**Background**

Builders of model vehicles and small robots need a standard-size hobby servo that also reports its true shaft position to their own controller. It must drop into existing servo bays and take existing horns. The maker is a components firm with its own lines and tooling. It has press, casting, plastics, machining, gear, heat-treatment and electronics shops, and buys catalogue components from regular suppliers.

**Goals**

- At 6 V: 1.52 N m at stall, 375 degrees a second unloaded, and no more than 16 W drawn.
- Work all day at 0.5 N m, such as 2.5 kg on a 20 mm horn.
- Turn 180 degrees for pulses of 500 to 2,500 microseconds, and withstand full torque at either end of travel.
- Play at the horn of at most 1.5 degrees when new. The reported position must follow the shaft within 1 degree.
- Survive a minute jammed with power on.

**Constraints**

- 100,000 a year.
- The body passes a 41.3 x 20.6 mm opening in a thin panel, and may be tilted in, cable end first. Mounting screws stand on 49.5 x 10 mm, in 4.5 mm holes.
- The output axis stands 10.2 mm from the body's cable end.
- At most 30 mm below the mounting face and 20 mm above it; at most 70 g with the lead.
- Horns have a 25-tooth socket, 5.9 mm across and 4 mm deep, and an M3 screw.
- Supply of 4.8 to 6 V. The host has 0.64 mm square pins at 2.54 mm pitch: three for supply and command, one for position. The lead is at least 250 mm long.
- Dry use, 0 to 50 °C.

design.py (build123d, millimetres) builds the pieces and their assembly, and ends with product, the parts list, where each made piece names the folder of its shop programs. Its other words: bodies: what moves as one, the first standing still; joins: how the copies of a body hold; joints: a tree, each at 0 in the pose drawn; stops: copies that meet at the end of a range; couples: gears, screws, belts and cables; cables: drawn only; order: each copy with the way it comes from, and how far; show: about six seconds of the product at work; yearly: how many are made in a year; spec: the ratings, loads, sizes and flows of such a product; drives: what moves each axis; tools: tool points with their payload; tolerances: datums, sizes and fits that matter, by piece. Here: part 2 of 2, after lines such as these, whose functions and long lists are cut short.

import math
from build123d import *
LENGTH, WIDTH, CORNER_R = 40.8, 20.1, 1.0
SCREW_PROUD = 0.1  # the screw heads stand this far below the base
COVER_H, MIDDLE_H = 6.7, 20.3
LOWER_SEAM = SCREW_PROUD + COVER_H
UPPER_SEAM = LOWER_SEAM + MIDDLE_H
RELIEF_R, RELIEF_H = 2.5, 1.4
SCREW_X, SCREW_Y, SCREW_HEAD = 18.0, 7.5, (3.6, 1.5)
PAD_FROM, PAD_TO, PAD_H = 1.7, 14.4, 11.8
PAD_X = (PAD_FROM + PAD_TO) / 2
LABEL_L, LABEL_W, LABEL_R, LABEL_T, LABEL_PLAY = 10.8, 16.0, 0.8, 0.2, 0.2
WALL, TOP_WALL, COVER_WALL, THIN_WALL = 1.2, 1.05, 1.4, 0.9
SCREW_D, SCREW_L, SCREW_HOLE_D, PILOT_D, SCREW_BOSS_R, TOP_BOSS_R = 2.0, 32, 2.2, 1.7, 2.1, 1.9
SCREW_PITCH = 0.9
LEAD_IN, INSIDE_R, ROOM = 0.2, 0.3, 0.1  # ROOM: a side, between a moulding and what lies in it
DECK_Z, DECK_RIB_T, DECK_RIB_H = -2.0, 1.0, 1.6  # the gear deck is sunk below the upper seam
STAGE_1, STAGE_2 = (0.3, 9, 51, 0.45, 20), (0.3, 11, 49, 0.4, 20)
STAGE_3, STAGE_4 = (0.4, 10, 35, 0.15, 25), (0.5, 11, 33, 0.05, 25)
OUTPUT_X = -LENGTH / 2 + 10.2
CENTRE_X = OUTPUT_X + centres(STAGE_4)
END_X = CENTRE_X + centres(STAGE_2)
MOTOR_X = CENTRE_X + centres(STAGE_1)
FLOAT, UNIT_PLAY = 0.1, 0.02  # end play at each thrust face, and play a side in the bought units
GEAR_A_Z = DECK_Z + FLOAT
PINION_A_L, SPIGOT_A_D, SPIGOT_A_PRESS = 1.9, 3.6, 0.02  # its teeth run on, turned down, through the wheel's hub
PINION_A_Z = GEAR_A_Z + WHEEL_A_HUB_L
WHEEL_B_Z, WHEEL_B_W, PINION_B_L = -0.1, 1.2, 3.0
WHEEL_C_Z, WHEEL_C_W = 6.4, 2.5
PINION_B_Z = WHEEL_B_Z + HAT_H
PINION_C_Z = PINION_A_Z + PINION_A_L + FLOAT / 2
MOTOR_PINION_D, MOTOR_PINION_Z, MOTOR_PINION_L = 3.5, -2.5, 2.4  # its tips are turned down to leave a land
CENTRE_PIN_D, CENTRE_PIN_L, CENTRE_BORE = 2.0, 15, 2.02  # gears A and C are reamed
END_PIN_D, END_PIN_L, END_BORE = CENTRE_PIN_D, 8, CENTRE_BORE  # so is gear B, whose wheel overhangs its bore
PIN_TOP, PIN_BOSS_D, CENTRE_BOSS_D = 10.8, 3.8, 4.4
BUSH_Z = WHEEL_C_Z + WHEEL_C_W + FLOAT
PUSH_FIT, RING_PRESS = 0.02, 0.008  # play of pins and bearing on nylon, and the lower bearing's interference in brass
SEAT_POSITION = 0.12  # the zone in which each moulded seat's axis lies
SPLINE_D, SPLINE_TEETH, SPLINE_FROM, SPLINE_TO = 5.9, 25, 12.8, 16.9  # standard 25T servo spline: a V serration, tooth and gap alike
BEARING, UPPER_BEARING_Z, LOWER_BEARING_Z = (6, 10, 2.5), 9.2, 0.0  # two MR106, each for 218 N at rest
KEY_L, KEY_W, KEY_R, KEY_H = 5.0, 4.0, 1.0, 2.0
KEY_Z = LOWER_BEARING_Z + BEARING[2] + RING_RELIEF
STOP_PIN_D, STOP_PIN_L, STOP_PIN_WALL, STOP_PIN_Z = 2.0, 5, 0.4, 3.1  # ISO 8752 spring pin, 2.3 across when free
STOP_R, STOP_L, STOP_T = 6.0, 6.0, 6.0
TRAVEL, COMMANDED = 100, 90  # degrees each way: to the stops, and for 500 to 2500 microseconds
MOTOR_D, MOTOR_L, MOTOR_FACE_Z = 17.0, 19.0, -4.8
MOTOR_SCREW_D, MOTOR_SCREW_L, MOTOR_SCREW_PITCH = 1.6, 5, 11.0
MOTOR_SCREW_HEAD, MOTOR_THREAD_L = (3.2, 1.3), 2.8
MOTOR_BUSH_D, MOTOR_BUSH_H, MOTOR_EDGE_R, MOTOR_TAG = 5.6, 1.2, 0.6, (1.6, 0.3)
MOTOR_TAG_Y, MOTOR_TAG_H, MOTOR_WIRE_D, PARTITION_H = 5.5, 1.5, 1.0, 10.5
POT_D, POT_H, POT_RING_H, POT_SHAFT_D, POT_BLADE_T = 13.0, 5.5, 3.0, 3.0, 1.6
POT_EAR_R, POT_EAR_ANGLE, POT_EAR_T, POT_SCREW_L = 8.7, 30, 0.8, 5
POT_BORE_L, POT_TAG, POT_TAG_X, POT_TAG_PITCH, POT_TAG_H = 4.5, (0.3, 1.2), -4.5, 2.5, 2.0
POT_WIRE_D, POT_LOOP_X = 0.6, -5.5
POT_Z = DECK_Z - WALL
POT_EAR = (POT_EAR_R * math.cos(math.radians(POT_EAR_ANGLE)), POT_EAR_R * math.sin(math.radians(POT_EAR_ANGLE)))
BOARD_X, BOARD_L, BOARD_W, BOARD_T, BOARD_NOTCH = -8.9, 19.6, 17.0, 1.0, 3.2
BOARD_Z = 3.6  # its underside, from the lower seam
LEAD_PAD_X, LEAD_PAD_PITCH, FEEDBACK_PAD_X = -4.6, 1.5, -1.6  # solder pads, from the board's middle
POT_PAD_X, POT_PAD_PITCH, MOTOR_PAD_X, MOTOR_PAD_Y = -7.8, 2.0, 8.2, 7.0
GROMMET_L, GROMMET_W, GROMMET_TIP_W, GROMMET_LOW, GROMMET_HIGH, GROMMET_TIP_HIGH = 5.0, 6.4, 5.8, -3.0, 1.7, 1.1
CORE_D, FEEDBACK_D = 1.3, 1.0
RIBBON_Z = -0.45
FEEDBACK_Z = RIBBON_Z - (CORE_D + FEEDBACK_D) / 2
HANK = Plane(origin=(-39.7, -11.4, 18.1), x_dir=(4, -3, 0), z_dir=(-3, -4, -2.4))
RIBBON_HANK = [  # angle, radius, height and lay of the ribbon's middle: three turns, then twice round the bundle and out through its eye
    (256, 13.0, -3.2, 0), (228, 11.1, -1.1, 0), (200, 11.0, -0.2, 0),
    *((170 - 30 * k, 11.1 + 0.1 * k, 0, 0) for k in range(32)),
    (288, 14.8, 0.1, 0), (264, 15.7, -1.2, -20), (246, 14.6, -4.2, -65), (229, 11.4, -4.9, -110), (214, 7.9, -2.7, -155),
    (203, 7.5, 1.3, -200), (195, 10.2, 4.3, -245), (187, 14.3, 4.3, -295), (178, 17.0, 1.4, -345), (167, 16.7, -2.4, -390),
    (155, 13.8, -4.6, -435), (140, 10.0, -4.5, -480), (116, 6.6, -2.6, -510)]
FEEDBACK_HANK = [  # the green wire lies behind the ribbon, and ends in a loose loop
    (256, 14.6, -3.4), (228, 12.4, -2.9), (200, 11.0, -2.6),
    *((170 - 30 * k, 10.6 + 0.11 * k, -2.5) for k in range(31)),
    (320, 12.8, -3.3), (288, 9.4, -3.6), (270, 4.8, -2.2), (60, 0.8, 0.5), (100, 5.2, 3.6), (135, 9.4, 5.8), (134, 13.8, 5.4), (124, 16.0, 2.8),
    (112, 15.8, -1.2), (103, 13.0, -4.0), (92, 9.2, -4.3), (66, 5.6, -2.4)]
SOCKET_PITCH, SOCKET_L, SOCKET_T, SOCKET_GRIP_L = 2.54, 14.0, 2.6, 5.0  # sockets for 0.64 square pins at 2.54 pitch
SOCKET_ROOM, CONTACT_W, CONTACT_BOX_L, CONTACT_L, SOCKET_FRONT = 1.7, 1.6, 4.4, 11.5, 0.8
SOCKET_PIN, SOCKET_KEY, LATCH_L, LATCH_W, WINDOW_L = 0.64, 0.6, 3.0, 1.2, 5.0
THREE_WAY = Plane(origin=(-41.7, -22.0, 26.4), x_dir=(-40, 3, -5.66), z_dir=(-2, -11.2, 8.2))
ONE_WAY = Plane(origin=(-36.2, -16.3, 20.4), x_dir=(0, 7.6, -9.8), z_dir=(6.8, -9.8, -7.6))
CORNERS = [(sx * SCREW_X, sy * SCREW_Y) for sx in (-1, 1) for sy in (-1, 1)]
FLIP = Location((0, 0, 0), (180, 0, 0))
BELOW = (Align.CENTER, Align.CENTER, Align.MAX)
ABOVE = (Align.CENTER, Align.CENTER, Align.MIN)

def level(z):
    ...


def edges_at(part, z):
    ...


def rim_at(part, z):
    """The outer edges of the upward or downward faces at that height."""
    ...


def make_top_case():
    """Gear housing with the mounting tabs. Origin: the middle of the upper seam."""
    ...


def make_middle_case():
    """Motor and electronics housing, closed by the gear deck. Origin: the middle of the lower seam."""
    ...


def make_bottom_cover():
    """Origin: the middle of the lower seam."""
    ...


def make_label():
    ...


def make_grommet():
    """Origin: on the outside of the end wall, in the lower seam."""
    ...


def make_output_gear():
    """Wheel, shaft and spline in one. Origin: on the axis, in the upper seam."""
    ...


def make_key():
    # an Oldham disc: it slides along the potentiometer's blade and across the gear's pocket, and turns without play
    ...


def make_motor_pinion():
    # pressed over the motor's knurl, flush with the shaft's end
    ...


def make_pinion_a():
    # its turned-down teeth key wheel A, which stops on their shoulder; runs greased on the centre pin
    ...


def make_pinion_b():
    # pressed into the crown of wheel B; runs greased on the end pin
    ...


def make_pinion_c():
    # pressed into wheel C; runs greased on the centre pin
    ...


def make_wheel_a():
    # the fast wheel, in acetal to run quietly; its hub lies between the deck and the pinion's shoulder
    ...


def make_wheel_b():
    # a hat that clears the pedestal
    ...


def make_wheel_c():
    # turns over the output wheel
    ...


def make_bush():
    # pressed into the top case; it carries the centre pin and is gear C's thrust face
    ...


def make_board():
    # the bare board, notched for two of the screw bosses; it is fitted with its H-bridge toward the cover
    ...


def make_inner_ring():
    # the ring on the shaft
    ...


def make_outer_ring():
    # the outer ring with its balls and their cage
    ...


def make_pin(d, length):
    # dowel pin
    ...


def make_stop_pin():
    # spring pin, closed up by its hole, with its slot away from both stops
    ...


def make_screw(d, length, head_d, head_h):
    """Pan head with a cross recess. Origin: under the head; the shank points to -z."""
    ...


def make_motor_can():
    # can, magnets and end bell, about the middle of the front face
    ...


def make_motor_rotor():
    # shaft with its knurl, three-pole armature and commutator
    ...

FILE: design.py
def make_pot_body():
    # body, ear and three tags, about the middle of the face that lies against the deck
    with BuildPart() as body:
        Cylinder(POT_D / 2, POT_H, align=BELOW)
        chamfer(edges_at(body, 0), 0.4)
        with BuildSketch(level(-POT_H)):
            SlotCenterPoint((POT_EAR[0] / 2, POT_EAR[1] / 2), POT_EAR, 2 * SCREW_D)
            with Locations(POT_EAR):
                Circle(SCREW_HOLE_D / 2, mode=Mode.SUBTRACT)
        extrude(amount=POT_EAR_T)
        with Locations((POT_TAG_X, 0, -POT_H)):
            with GridLocations(0, POT_TAG_PITCH, 1, 3):
                Box(*POT_TAG, POT_TAG_H, align=BELOW)
        Cylinder(POT_SHAFT_D / 2 + UNIT_PLAY, POT_BORE_L, align=BELOW, mode=Mode.SUBTRACT)
    return body.part


def make_pot_shaft():
    # ends in a blade for the key
    tip = KEY_Z + KEY_H - 3 * FLOAT - POT_Z
    with BuildPart() as shaft:
        with Locations((0, 0, tip)):
            Cylinder(POT_SHAFT_D / 2, tip + POT_BORE_L - FLOAT, align=BELOW)
            with GridLocations(0, POT_BLADE_T + 2, 1, 2):
                Box(POT_SHAFT_D, 2, KEY_H + FLOAT, align=BELOW, mode=Mode.SUBTRACT)
        chamfer(edges_at(shaft, tip), LEAD_IN)
    return shaft.part


def make_socket_housing(ways):
    """Origin: the middle of the wire end. The pins enter along -z, and the latches face +y."""
    width, catch = ways * SOCKET_PITCH, SOCKET_L - SOCKET_FRONT - CONTACT_BOX_L - FLOAT
    with BuildPart() as housing:
        Box(width + 0.2 * (ways > 1), SOCKET_T, SOCKET_L, align=ABOVE)
        if ways > 1:  # the JR socket's two polarising chamfers, its lead-in and its grip
            chamfer(housing.edges().filter_by(Axis.Z).group_by(Axis.Y)[-1], SOCKET_KEY)
            chamfer(rim_at(housing, SOCKET_L), LEAD_IN)
            Box(width + 0.5, SOCKET_T + 0.2, SOCKET_GRIP_L, align=ABOVE)
        with GridLocations(SOCKET_PITCH, 0, ways, 1):
            Box(SOCKET_ROOM, SOCKET_ROOM, SOCKET_L - SOCKET_FRONT, align=ABOVE, mode=Mode.SUBTRACT)
        with BuildSketch(level(SOCKET_L)):
            with GridLocations(SOCKET_PITCH, 0, ways, 1):
                Rectangle(SOCKET_ROOM, SOCKET_ROOM)
        extrude(amount=-SOCKET_FRONT, taper=28, mode=Mode.SUBTRACT)
        # window, with a latch behind each contact's box
        with Locations((0, SOCKET_T / 2, catch - LATCH_L)):
            Box(width - 0.7, SOCKET_T - SOCKET_ROOM + 0.2, WINDOW_L, align=ABOVE, mode=Mode.SUBTRACT)
        with BuildPart():
            with BuildSketch(Plane.YZ):
                Polygon((SOCKET_T / 2, catch - LATCH_L), (SOCKET_T / 2, catch), (SOCKET_ROOM / 2 - 0.4, catch), (SOCKET_ROOM / 2, catch - LATCH_L / 2), (SOCKET_ROOM / 2, catch - LATCH_L), align=None)
            extrude(amount=width / 2, both=True)
            with GridLocations(SOCKET_PITCH, 0, ways, 1):
                Box(LATCH_W, 2 * SOCKET_T, 2 * SOCKET_L, mode=Mode.INTERSECT)
    return housing.part


def make_contact():
    """Crimp socket, in the housing's coordinates."""
    front = SOCKET_L - SOCKET_FRONT
    with BuildPart() as contact:
        with Locations((0, 0, front)):
            Box(CONTACT_W, CONTACT_W, CONTACT_BOX_L, align=BELOW)
            Box(SOCKET_PIN, SOCKET_PIN, CONTACT_BOX_L - 0.3, align=BELOW, mode=Mode.SUBTRACT)
        with Locations((0, -CONTACT_W / 2, front - CONTACT_BOX_L)):
            Box(LATCH_W, 1.0, CONTACT_L - CONTACT_BOX_L, align=(Align.CENTER, Align.MIN, Align.MAX))
        with Locations((0, 0, front - CONTACT_L)):
            Cylinder(CONTACT_W / 2 - 0.02, 1.8, align=ABOVE)
    return contact.part


def on_hank(angle, radius, height, lay=0):
    """A point of the hank, and the way the ribbon faces there: lay 0 is inward, 90 is backward."""
    a, b = math.radians(angle), math.radians(lay)
    point = HANK.from_local_coords((radius * math.cos(a), radius * math.sin(a), height))
    return point, HANK.origin - HANK.from_local_coords((math.cos(b) * math.cos(a), math.cos(b) * math.sin(a), math.sin(b)))


def from_pad(x, pad_y, y, z):
    """A quarter circle from a pad under the board toward the grommet."""
    under = LOWER_SEAM + BOARD_Z
    turns = [(part, math.sin(part * math.pi / 2), math.cos(part * math.pi / 2)) for part in (0, 0.5, 1)]
    return [((BOARD_X + x - (under - z) * (1 - cos), pad_y + (y - pad_y) * part, under - (under - z) * sin), (-sin, 0, -cos)) for part, sin, cos in turns]


def ribbon_core(k):
    """Core k of the ribbon (-1 orange, 0 red, 1 brown), from its pad to its contact."""
    z, up = LOWER_SEAM + RIBBON_Z, Vector(0, 0, 1)
    way = [(Vector(-LENGTH / 2 - GROMMET_L, 0, z), up), (Vector(-30, -0.3, z + 0.4), up), *(on_hank(*row) for row in RIBBON_HANK)]
    points = [p for p, _ in way]
    heads = [Vector(-1, 0, 0), *((b - a).normalized() for a, b in zip(points, [*points[2:], THREE_WAY.origin]))]
    cores = [p + head.cross(facing).normalized() * k * CORE_D for (p, facing), head in zip(way, heads)]
    inside = [*from_pad(LEAD_PAD_X, k * LEAD_PAD_PITCH, k * CORE_D, z), (cores[0], heads[0])]
    tail = [(THREE_WAY.from_local_coords((k * SOCKET_PITCH, 0, depth)), THREE_WAY.z_dir) for depth in (0, SOCKET_L - SOCKET_FRONT - CONTACT_L)]
    return [*inside, *smooth([*cores, tail[0][0]]), *tail]


def feedback_way():
    """The green wire, from the wiper's pad to its contact."""
    z = LOWER_SEAM + FEEDBACK_Z
    mouth = Vector(-LENGTH / 2 - GROMMET_L, 0, z)
    inside = [*from_pad(FEEDBACK_PAD_X, 0, 0, z), (mouth, (-1, 0, 0))]
    hank = [on_hank(*row)[0] for row in FEEDBACK_HANK]
    tail = [(ONE_WAY.from_local_coords((0, 0, depth)), ONE_WAY.z_dir) for depth in (0, SOCKET_L - SOCKET_FRONT - CONTACT_L)]
    return [*inside, *smooth([mouth, Vector(-30, -0.5, z + 0.2), *hank, tail[0][0]]), *tail]


def smooth(points):
    """The inner points, each with the direction of a curve through its neighbours."""
    return [(b, ((b - a).normalized() * (c - b).length + (c - b).normalized() * (b - a).length).normalized()) for a, b, c in zip(points, points[1:], points[2:])]


def motor_wire(side):
    # from the bridge down beside the motor, and under it to a tag
    x, r, tag_z = BOARD_X + MOTOR_PAD_X, 3 * MOTOR_WIRE_D, UPPER_SEAM + MOTOR_FACE_Z - MOTOR_L - MOTOR_TAG_H + 0.7
    return [((x, side * MOTOR_PAD_Y, LOWER_SEAM + BOARD_Z), (0, 0, -1)), ((x, side * MOTOR_PAD_Y, tag_z + r), (0, 0, -1)),
            ((x + r, side * MOTOR_PAD_Y, tag_z), (1, 0, 0)), ((MOTOR_X - MOTOR_TAG[0] / 2, side * MOTOR_TAG_Y, tag_z), (1, 0, 0))]


def pot_wire(k):
    # from the board to a tag of the potentiometer, in a loop that lets the board be lifted out
    x, y, r = BOARD_X + POT_PAD_X, k * POT_TAG_PITCH, 3 * POT_WIRE_D
    top, tag_z = LOWER_SEAM + BOARD_Z + BOARD_T, UPPER_SEAM + POT_Z - POT_H - POT_TAG_H + 0.6
    turn_r = (tag_z - top - r) / 2
    return [((x, k * POT_PAD_PITCH, top), (0, 0, 1)), ((x + r, k * POT_PAD_PITCH, top + r), (1, 0, 0)), ((POT_LOOP_X, y, top + r), (1, 0, 0)),
            ((POT_LOOP_X + turn_r, y, tag_z - turn_r), (0, 0, 1)), ((POT_LOOP_X, y, tag_z), (-1, 0, 0)), ((OUTPUT_X + POT_TAG_X + POT_TAG[0] / 2, y, tag_z), (-1, 0, 0))]


def cable(d, colour, way):
    return {"d": d, "finish": f"{colour} plastic", "through": [["case", [round(v, 2) for v in point], [round(v, 3) for v in head]] for point, head in way]}


def forming_screw(length):
    return {"bought": f"thread-forming screw for plastics 2 x {length}, blunt, pan head {SCREW_HEAD[0]} x {SCREW_HEAD[1]}, cross recess", "material": "bolt steel 23MnB4",
            "finish": "blackened steel", "threads": [{"male": True, "d": SCREW_D, "pitch": -SCREW_PITCH, "from": [0, 0, 0], "to": [0, 0, -length]}]}


def on_deck(x, z, y=0, turn=0):
    """A place in the gear room, z from the upper seam."""
    return Location((x, y, UPPER_SEAM + z), (0, 0, turn))


if __name__ == "__main__":
    case_screw = make_screw(SCREW_D, SCREW_L, *SCREW_HEAD)
    pot_screw = make_screw(SCREW_D, POT_SCREW_L, *SCREW_HEAD)
    motor_screw = make_screw(MOTOR_SCREW_D, MOTOR_SCREW_L, *MOTOR_SCREW_HEAD)
    contact = make_contact()
    assembly = Compound(children=[
        Location((0, 0, LOWER_SEAM)) * make_middle_case(),  # Middle case-1
        Location((0, 0, UPPER_SEAM)) * make_top_case(),  # Top case-1
        Location((0, 0, LOWER_SEAM)) * make_bottom_cover(),  # Bottom cover-1
        on_deck(PAD_X, PAD_H - LABEL_T) * make_label(),  # Label-1
        Location((-LENGTH / 2, 0, LOWER_SEAM)) * make_grommet(),  # Grommet-1
        *[Location((x, y, SCREW_PROUD + RELIEF_H)) * FLIP * case_screw for x, y in CORNERS],  # Case screw
        on_deck(OUTPUT_X, 0) * make_output_gear(),  # Output gear-1
        on_deck(OUTPUT_X - STOP_R, STOP_PIN_Z) * make_stop_pin(),  # Stop pin-1
        on_deck(OUTPUT_X, KEY_Z) * make_key(),  # Potentiometer key-1
        on_deck(OUTPUT_X, UPPER_BEARING_Z) * make_inner_ring(),  # Upper bearing inner ring-1
        on_deck(OUTPUT_X, UPPER_BEARING_Z) * make_outer_ring(),  # Upper bearing outer ring-1
        on_deck(OUTPUT_X, LOWER_BEARING_Z) * make_inner_ring(),  # Lower bearing inner ring-1
        on_deck(OUTPUT_X, LOWER_BEARING_Z) * make_outer_ring(),  # Lower bearing outer ring-1
        on_deck(CENTRE_X, PIN_TOP - CENTRE_PIN_L) * make_pin(CENTRE_PIN_D, CENTRE_PIN_L),  # Centre pin-1
        on_deck(CENTRE_X, BUSH_Z) * make_bush(),  # Pin bush-1
        on_deck(END_X, PIN_TOP - END_PIN_L) * make_pin(END_PIN_D, END_PIN_L),  # End pin-1
        on_deck(CENTRE_X, GEAR_A_Z) * make_wheel_a(),  # Wheel A-1
        on_deck(CENTRE_X, PINION_A_Z + PINION_A_L) * FLIP * make_pinion_a(),  # Pinion A-1
        on_deck(END_X, WHEEL_B_Z) * make_wheel_b(),  # Wheel B-1
        on_deck(END_X, PINION_B_Z + PINION_B_L, turn=180 / STAGE_3[1]) * FLIP * make_pinion_b(),  # Pinion B-1
        on_deck(CENTRE_X, WHEEL_C_Z) * make_wheel_c(),  # Wheel C-1
        on_deck(CENTRE_X, PINION_C_Z) * make_pinion_c(),  # Pinion C-1
        on_deck(MOTOR_X, MOTOR_PINION_Z + MOTOR_PINION_L) * FLIP * make_motor_pinion(),  # Motor pinion-1
        on_deck(MOTOR_X, MOTOR_FACE_Z) * make_motor_can(),  # Motor can-1
        on_deck(MOTOR_X, MOTOR_FACE_Z) * make_motor_rotor(),  # Motor rotor-1
        *[on_deck(MOTOR_X, DECK_Z, side * MOTOR_SCREW_PITCH / 2) * motor_screw for side in (-1, 1)],  # Motor screw
        on_deck(OUTPUT_X, POT_Z) * make_pot_body(),  # Potentiometer body-1
        on_deck(OUTPUT_X, POT_Z) * make_pot_shaft(),  # Potentiometer shaft-1
        on_deck(OUTPUT_X + POT_EAR[0], POT_Z - POT_H, POT_EAR[1]) * FLIP * pot_screw,  # Potentiometer screw-1
        Location((BOARD_X, 0, LOWER_SEAM + BOARD_Z + BOARD_T)) * FLIP * make_board(),  # Control board-1
        Location(THREE_WAY) * make_socket_housing(3),  # Three-way housing-1
        *[Location(THREE_WAY) * Location((k * SOCKET_PITCH, 0, 0)) * contact for k in (-1, 0, 1)],  # Lead contact
        Location(ONE_WAY) * make_socket_housing(1),  # One-way housing-1
        Location(ONE_WAY) * contact,  # Feedback contact-1
    ])

MOTOR = "brushed DC motor 17 x 19, 6 V, 2 ohm, 16600 rpm, 8.2 mN m at 2.6 A, knurled 1.5 mm shaft, plus tag marked"
MR106 = "ball bearing MR106 6 x 10 x 2.5"
POT = "servo potentiometer 5 kohm linear, 13 mm, 220 degrees"
SOCKET_3, SOCKET_1 = "JR servo socket 3-way 2.54 mm with crimp contacts 3 A", "jumper socket 1-way 2.54 mm with crimp contact 3 A"
UP, DOWN = [0, 0, 1], [0, 0, -1]
CASE = {"material": "PA6-GF30", "finish": "#26282a plastic"}
BRASS = {"material": "brass C360", "finish": "brass"}
STEEL = {"material": "alloy steel 42CrMo4", "finish": "steel"}

product = {
    "name": "Standard servo with position feedback",
    "yearly": 100000,
    "pieces": {
        "Top case": {"folder": "top_case", **CASE},
        "Middle case": {"folder": "middle_case", **CASE},
        "Bottom cover": {"folder": "bottom_cover", **CASE},
        "Label": {"folder": "label", "material": "PET", "finish": "#c9cacc plastic"},
        "Grommet": {"folder": "grommet", "material": "TPE", "finish": "black rubber"},
        "Output gear": {"folder": "output_gear", **BRASS},
        "Potentiometer key": {"folder": "key", "material": "PA6", "finish": "white plastic"},
        "Wheel A": {"folder": "wheel_a", "material": "acetal (POM)", "finish": "white plastic"},
        "Wheel B": {"folder": "wheel_b", **BRASS},
        "Wheel C": {"folder": "wheel_c", **BRASS},
        "Motor pinion": {"folder": "motor_pinion", **BRASS},
        "Pinion A": {"folder": "pinion_a", **STEEL},
        "Pinion B": {"folder": "pinion_b", **STEEL},
        "Pinion C": {"folder": "pinion_c", **STEEL},
        "Pin bush": {"folder": "bush", **BRASS},
        "Control board": {"folder": "board", "material": "FR4", "finish": "green plastic"},
        "Case screw": forming_screw(SCREW_L),
        "Motor screw": {"bought": f"ISO7045 M1.6x{MOTOR_SCREW_L}"},  # bought with a locking patch on the thread
        "Potentiometer screw": forming_screw(POT_SCREW_L),
        "Stop pin": {"bought": f"slotted spring pin ISO 8752 2 x {STOP_PIN_L}", "material": "spring steel", "finish": "blackened steel"},
        "Centre pin": {"bought": f"hardened and ground dowel pin {CENTRE_PIN_D:g} h6 x {CENTRE_PIN_L}", "material": "bearing steel 100Cr6", "finish": "steel"},
        "End pin": {"bought": f"hardened and ground dowel pin {END_PIN_D:g} h6 x {END_PIN_L}", "material": "bearing steel 100Cr6", "finish": "steel"},
        "Upper bearing inner ring": {"bought": MR106, "finish": "steel", "grams": 0.2},
        "Upper bearing outer ring": {"bought": MR106, "finish": "steel", "grams": 0.35},
        "Lower bearing inner ring": {"bought": MR106, "finish": "steel", "grams": 0.2},
        "Lower bearing outer ring": {"bought": MR106, "finish": "steel", "grams": 0.35},
        "Motor can": {"bought": MOTOR, "finish": "zinc steel", "grams": 11.0,
                      "threads": [{"male": False, "d": MOTOR_SCREW_D, "pitch": 0.35, "from": [0, side * MOTOR_SCREW_PITCH / 2, 0], "to": [0, side * MOTOR_SCREW_PITCH / 2, -MOTOR_THREAD_L]} for side in (-1, 1)]},
        "Motor rotor": {"bought": MOTOR, "finish": "steel", "grams": 5.0},
        "Potentiometer body": {"bought": POT, "finish": "#2f6b4a plastic", "grams": 1.4},
        "Potentiometer shaft": {"bought": POT, "finish": "brass", "grams": 0.6},
        "Three-way housing": {"bought": SOCKET_3, "material": "PBT-GF30", "finish": "black plastic", "grams": 0.25},
        "Lead contact": {"bought": SOCKET_3, "material": "phosphor bronze", "finish": "gold", "grams": 0.06},
        "One-way housing": {"bought": SOCKET_1, "material": "PBT-GF30", "finish": "black plastic", "grams": 0.08},
        "Feedback contact": {"bought": SOCKET_1, "material": "phosphor bronze", "finish": "gold", "grams": 0.06},
    },
    # The gears' seats are placed from the centre pin's, and the motor pinion's bore is held close enough for the knurl to bite.
    "tolerances": {
        "Top case": {"datums": [[0, WIDTH / 2 - TOP_WALL / 2, 0], [CENTRE_X, 0, PIN_TOP - 1]],
                     "features": [{"at": [x, 0, PIN_TOP - 1], "position": SEAT_POSITION} for x in (OUTPUT_X, END_X)]},
        "Middle case": {"datums": [[0, WIDTH / 2 - TOP_WALL / 2, MIDDLE_H], [CENTRE_X, 0, MIDDLE_H + DECK_Z - 1]],
                        "features": [{"at": [x, 0, MIDDLE_H + z + 1], "position": SEAT_POSITION}
                                     for x, z in ((OUTPUT_X + (BEARING[0] - PUSH_FIT) / 2, LOWER_BEARING_Z), (END_X, PIN_TOP - END_PIN_L), (MOTOR_X, MOTOR_FACE_Z))]},
        "Motor pinion": {"features": [{"at": [0, 0, MOTOR_PINION_L / 2], "size": "H9"}]},
    },

    "bodies": {
        "case": ["Middle case-1"],
        "output": ["Output gear-1", "Stop pin-1", "Potentiometer key-1", "Potentiometer shaft-1", "Upper bearing inner ring-1", "Lower bearing outer ring-1"],
        "gear C": ["Wheel C-1", "Pinion C-1"],
        "gear B": ["Wheel B-1", "Pinion B-1"],
        "gear A": ["Wheel A-1", "Pinion A-1"],
        "rotor": ["Motor rotor-1", "Motor pinion-1"],
    },
    # The gear pins and both inner rings are push fits, shut in by the case, so that the train comes apart by hand.
    "joins": [
        ["Pinion A-1", "Wheel A-1", "press"], ["Pinion B-1", "Wheel B-1", "press"], ["Pinion C-1", "Wheel C-1", "press"],
        ["Motor pinion-1", "Motor rotor-1", "press"], ["Stop pin-1", "Output gear-1", "press"],
        ["Potentiometer key-1", "Output gear-1", "press"], ["Potentiometer shaft-1", "Potentiometer key-1", "press"],
        ["Upper bearing outer ring-1", "Top case-1", "press"], ["Lower bearing outer ring-1", "Output gear-1", "press"],
        ["Pin bush-1", "Top case-1", "press"], ["Potentiometer body-1", "Middle case-1", "press"],
        ["Bottom cover-1", "Middle case-1", "press"], ["Top case-1", "Middle case-1", "press"],
        ["Label-1", "Top case-1", "glue"],
    ],
    "joints": [
        {"name": "output", "type": "hinge", "on": "case", "moves": "output", "at": [OUTPUT_X, 0, UPPER_SEAM + UPPER_BEARING_Z], "axis": UP, "range": [-TRAVEL, TRAVEL]},
        {"name": "gear C", "type": "hinge", "on": "case", "moves": "gear C", "at": [CENTRE_X, 0, UPPER_SEAM + WHEEL_C_Z], "axis": UP},
        {"name": "gear B", "type": "hinge", "on": "case", "moves": "gear B", "at": [END_X, 0, UPPER_SEAM + PINION_B_Z], "axis": UP},
        {"name": "gear A", "type": "hinge", "on": "case", "moves": "gear A", "at": [CENTRE_X, 0, UPPER_SEAM + PINION_A_Z], "axis": UP},
        {"name": "rotor", "type": "hinge", "on": "case", "moves": "rotor", "at": [MOTOR_X, 0, UPPER_SEAM + MOTOR_FACE_Z], "axis": UP},
    ],
    "couples": [
        {"follows": "gear C", "drive": "output", "ratio": -STAGE_4[2] / STAGE_4[1], "between": ["Pinion C-1", "Output gear-1"]},
        {"follows": "gear B", "drive": "gear C", "ratio": -STAGE_3[2] / STAGE_3[1], "between": ["Pinion B-1", "Wheel C-1"]},
        {"follows": "gear A", "drive": "gear B", "ratio": -STAGE_2[2] / STAGE_2[1], "between": ["Pinion A-1", "Wheel B-1"]},
        {"follows": "rotor", "drive": "gear A", "ratio": -STAGE_1[2] / STAGE_1[1], "between": ["Motor pinion-1", "Wheel A-1"]},
    ],
    "stops": [{"joint": "output", "at": end, "between": ["Stop pin-1", "Top case-1"]} for end in (-TRAVEL, TRAVEL)],
    # 8.2 mN m x 265 x 0.74 = 1.6 N m at stall, rated as 1.52, a third of it in work; 16600 rpm / 265 = 375 degrees a second, unloaded
    "drives": [{"joint": "output", "by": ["Motor can-1", "Motor rotor-1"], "rated": 0.5, "peak": 1.52, "speed": 375, "brake": False}],
    # The payload hangs on the user's horn, 20 from the axis
    "tools": [{"on": "Output gear-1", "at": [OUTPUT_X, 0, UPPER_SEAM + SPLINE_TO], "payload_kg": 2.5}],
    # Rails: 4.8 to 6 V from the host, 2.8 A at most, on the red and brown cores; 3.3 V, 10 mA from the board's regulator U2.
    # Motor: H-bridge Q1 to Q4 (5 A, interlocked by Q5 and Q6, with a dead time and a short-circuit brake), by a red and a black wire.
    # A stall draws 6 V / (2 + 0.3 ohm) = 2.6 A. U1 sees it at the wiper and after a second cuts it to 0.9 A, 2 W, which holds the rated torque; it brakes before it reverses.
    # Potentiometer: 3.3 V and U1's analogue input, by the three thin wires. Command: the orange core to U1, with a pull-down. Feedback: the green wire, from the wiper.
    # No holding brake and no stop button: without pulses U1 opens the bridge. U1 is programmed at TP1.
    "cables": [
        *(cable(CORE_D, colour, ribbon_core(k)) for k, colour in ((-1, "#f08a24"), (0, "#d0182c"), (1, "#4a2626"))),
        cable(FEEDBACK_D, "#0f8a68", feedback_way()),
        *(cable(MOTOR_WIRE_D, colour, motor_wire(side)) for side, colour in ((-1, "black"), (1, "#d0182c"))),
        *(cable(POT_WIRE_D, colour, pot_wire(k)) for k, colour in ((-1, "red"), (0, "yellow"), (1, "black"))),
    ],
    "order": [
        {"put": ["Middle case-1"]},
        {"group": "motor", "steps": [{"put": ["Motor can-1", "Motor rotor-1"]}, {"put": ["Motor pinion-1"], "from": UP, "travel": 5}]},
        {"put": ["@motor"], "from": DOWN, "travel": 30},
        {"put": ["Motor screw-1", "Motor screw-2"], "from": UP, "travel": 20},
        # Deck down: the electrics go in, and the cover is pressed on over them.
        # Potentiometer, board, grommet and sockets are one harness, soldered on the bench; only the motor's two tags are soldered in the case
        {"put": ["Potentiometer body-1", "Potentiometer shaft-1"], "from": DOWN, "travel": 35},
        {"put": ["Potentiometer screw-1"], "from": DOWN, "travel": 25},
        {"put": ["Control board-1"], "from": DOWN, "travel": 15},
        {"put": ["Grommet-1"], "from": DOWN, "travel": 10},
        {"put": ["Three-way housing-1", "Lead contact-1", "Lead contact-2", "Lead contact-3"], "from": [-1, 0, 0], "travel": 15},
        {"put": ["One-way housing-1", "Feedback contact-1"], "from": [0, -1, 0], "travel": 15},
        {"put": ["Bottom cover-1"], "from": DOWN, "travel": 15},
        # Deck up: gear A slides in under the end pin's boss and drops onto the deck; the rest of the train comes from above.
        {"group": "gear A", "steps": [{"put": ["Wheel A-1"]}, {"put": ["Pinion A-1"], "from": UP, "travel": 5}]},
        {"put": ["@gear A"], "path": [[0, 0, -DECK_Z], [0, -25, 0]]},
        {"put": ["Centre pin-1", "End pin-1"], "from": UP, "travel": 15},
        {"group": "output", "steps": [
            {"put": ["Output gear-1"]},
            {"put": ["Stop pin-1"], "from": UP, "travel": 16},
            {"put": ["Potentiometer key-1"], "from": DOWN, "travel": 8},
            {"put": ["Lower bearing inner ring-1", "Lower bearing outer ring-1"], "from": DOWN, "travel": 6}]},
        # The potentiometer is at mid-travel as its blade enters the key; teeth and pins are greased as they go in
        {"put": ["@output"], "from": UP, "travel": 15},
        {"group": "gear B", "steps": [{"put": ["Wheel B-1"]}, {"put": ["Pinion B-1"], "from": UP, "travel": 5}]},
        {"put": ["@gear B"], "from": UP, "travel": 18},
        {"group": "gear C", "steps": [{"put": ["Wheel C-1"]}, {"put": ["Pinion C-1"], "from": DOWN, "travel": 9}]},
        {"put": ["@gear C"], "from": UP, "travel": 18},
        {"group": "top", "steps": [
            {"put": ["Top case-1"]},
            {"put": ["Pin bush-1"], "from": DOWN, "travel": 15},
            {"put": ["Upper bearing inner ring-1", "Upper bearing outer ring-1"], "from": DOWN, "travel": 15}]},
        {"put": ["@top"], "from": UP, "travel": 20},
        {"put": ["Label-1"], "from": UP, "travel": 8},
        # The lips' ribs keep both covers on while the case is turned over for its screws.
        {"put": [f"Case screw-{k}" for k in (1, 2, 3, 4)], "from": DOWN, "travel": 36},
    ],
    "show": [
        {"move": {"output": COMMANDED}, "seconds": 1.0},
        {"move": {"output": -COMMANDED}, "seconds": 2.0},
        {"move": {"output": COMMANDED / 2}, "seconds": 1.2},
        {"move": {"output": -COMMANDED / 3}, "seconds": 1.0},
        {"move": {"output": 0}, "seconds": 0.8},
    ],
    # The mass includes the lead; the watts are those of a stall.
    "spec": {"grams": 60, "volts": 6, "watts": 16, "loads": [{"joint": "output", "newton_metres": 1.52}]},
}
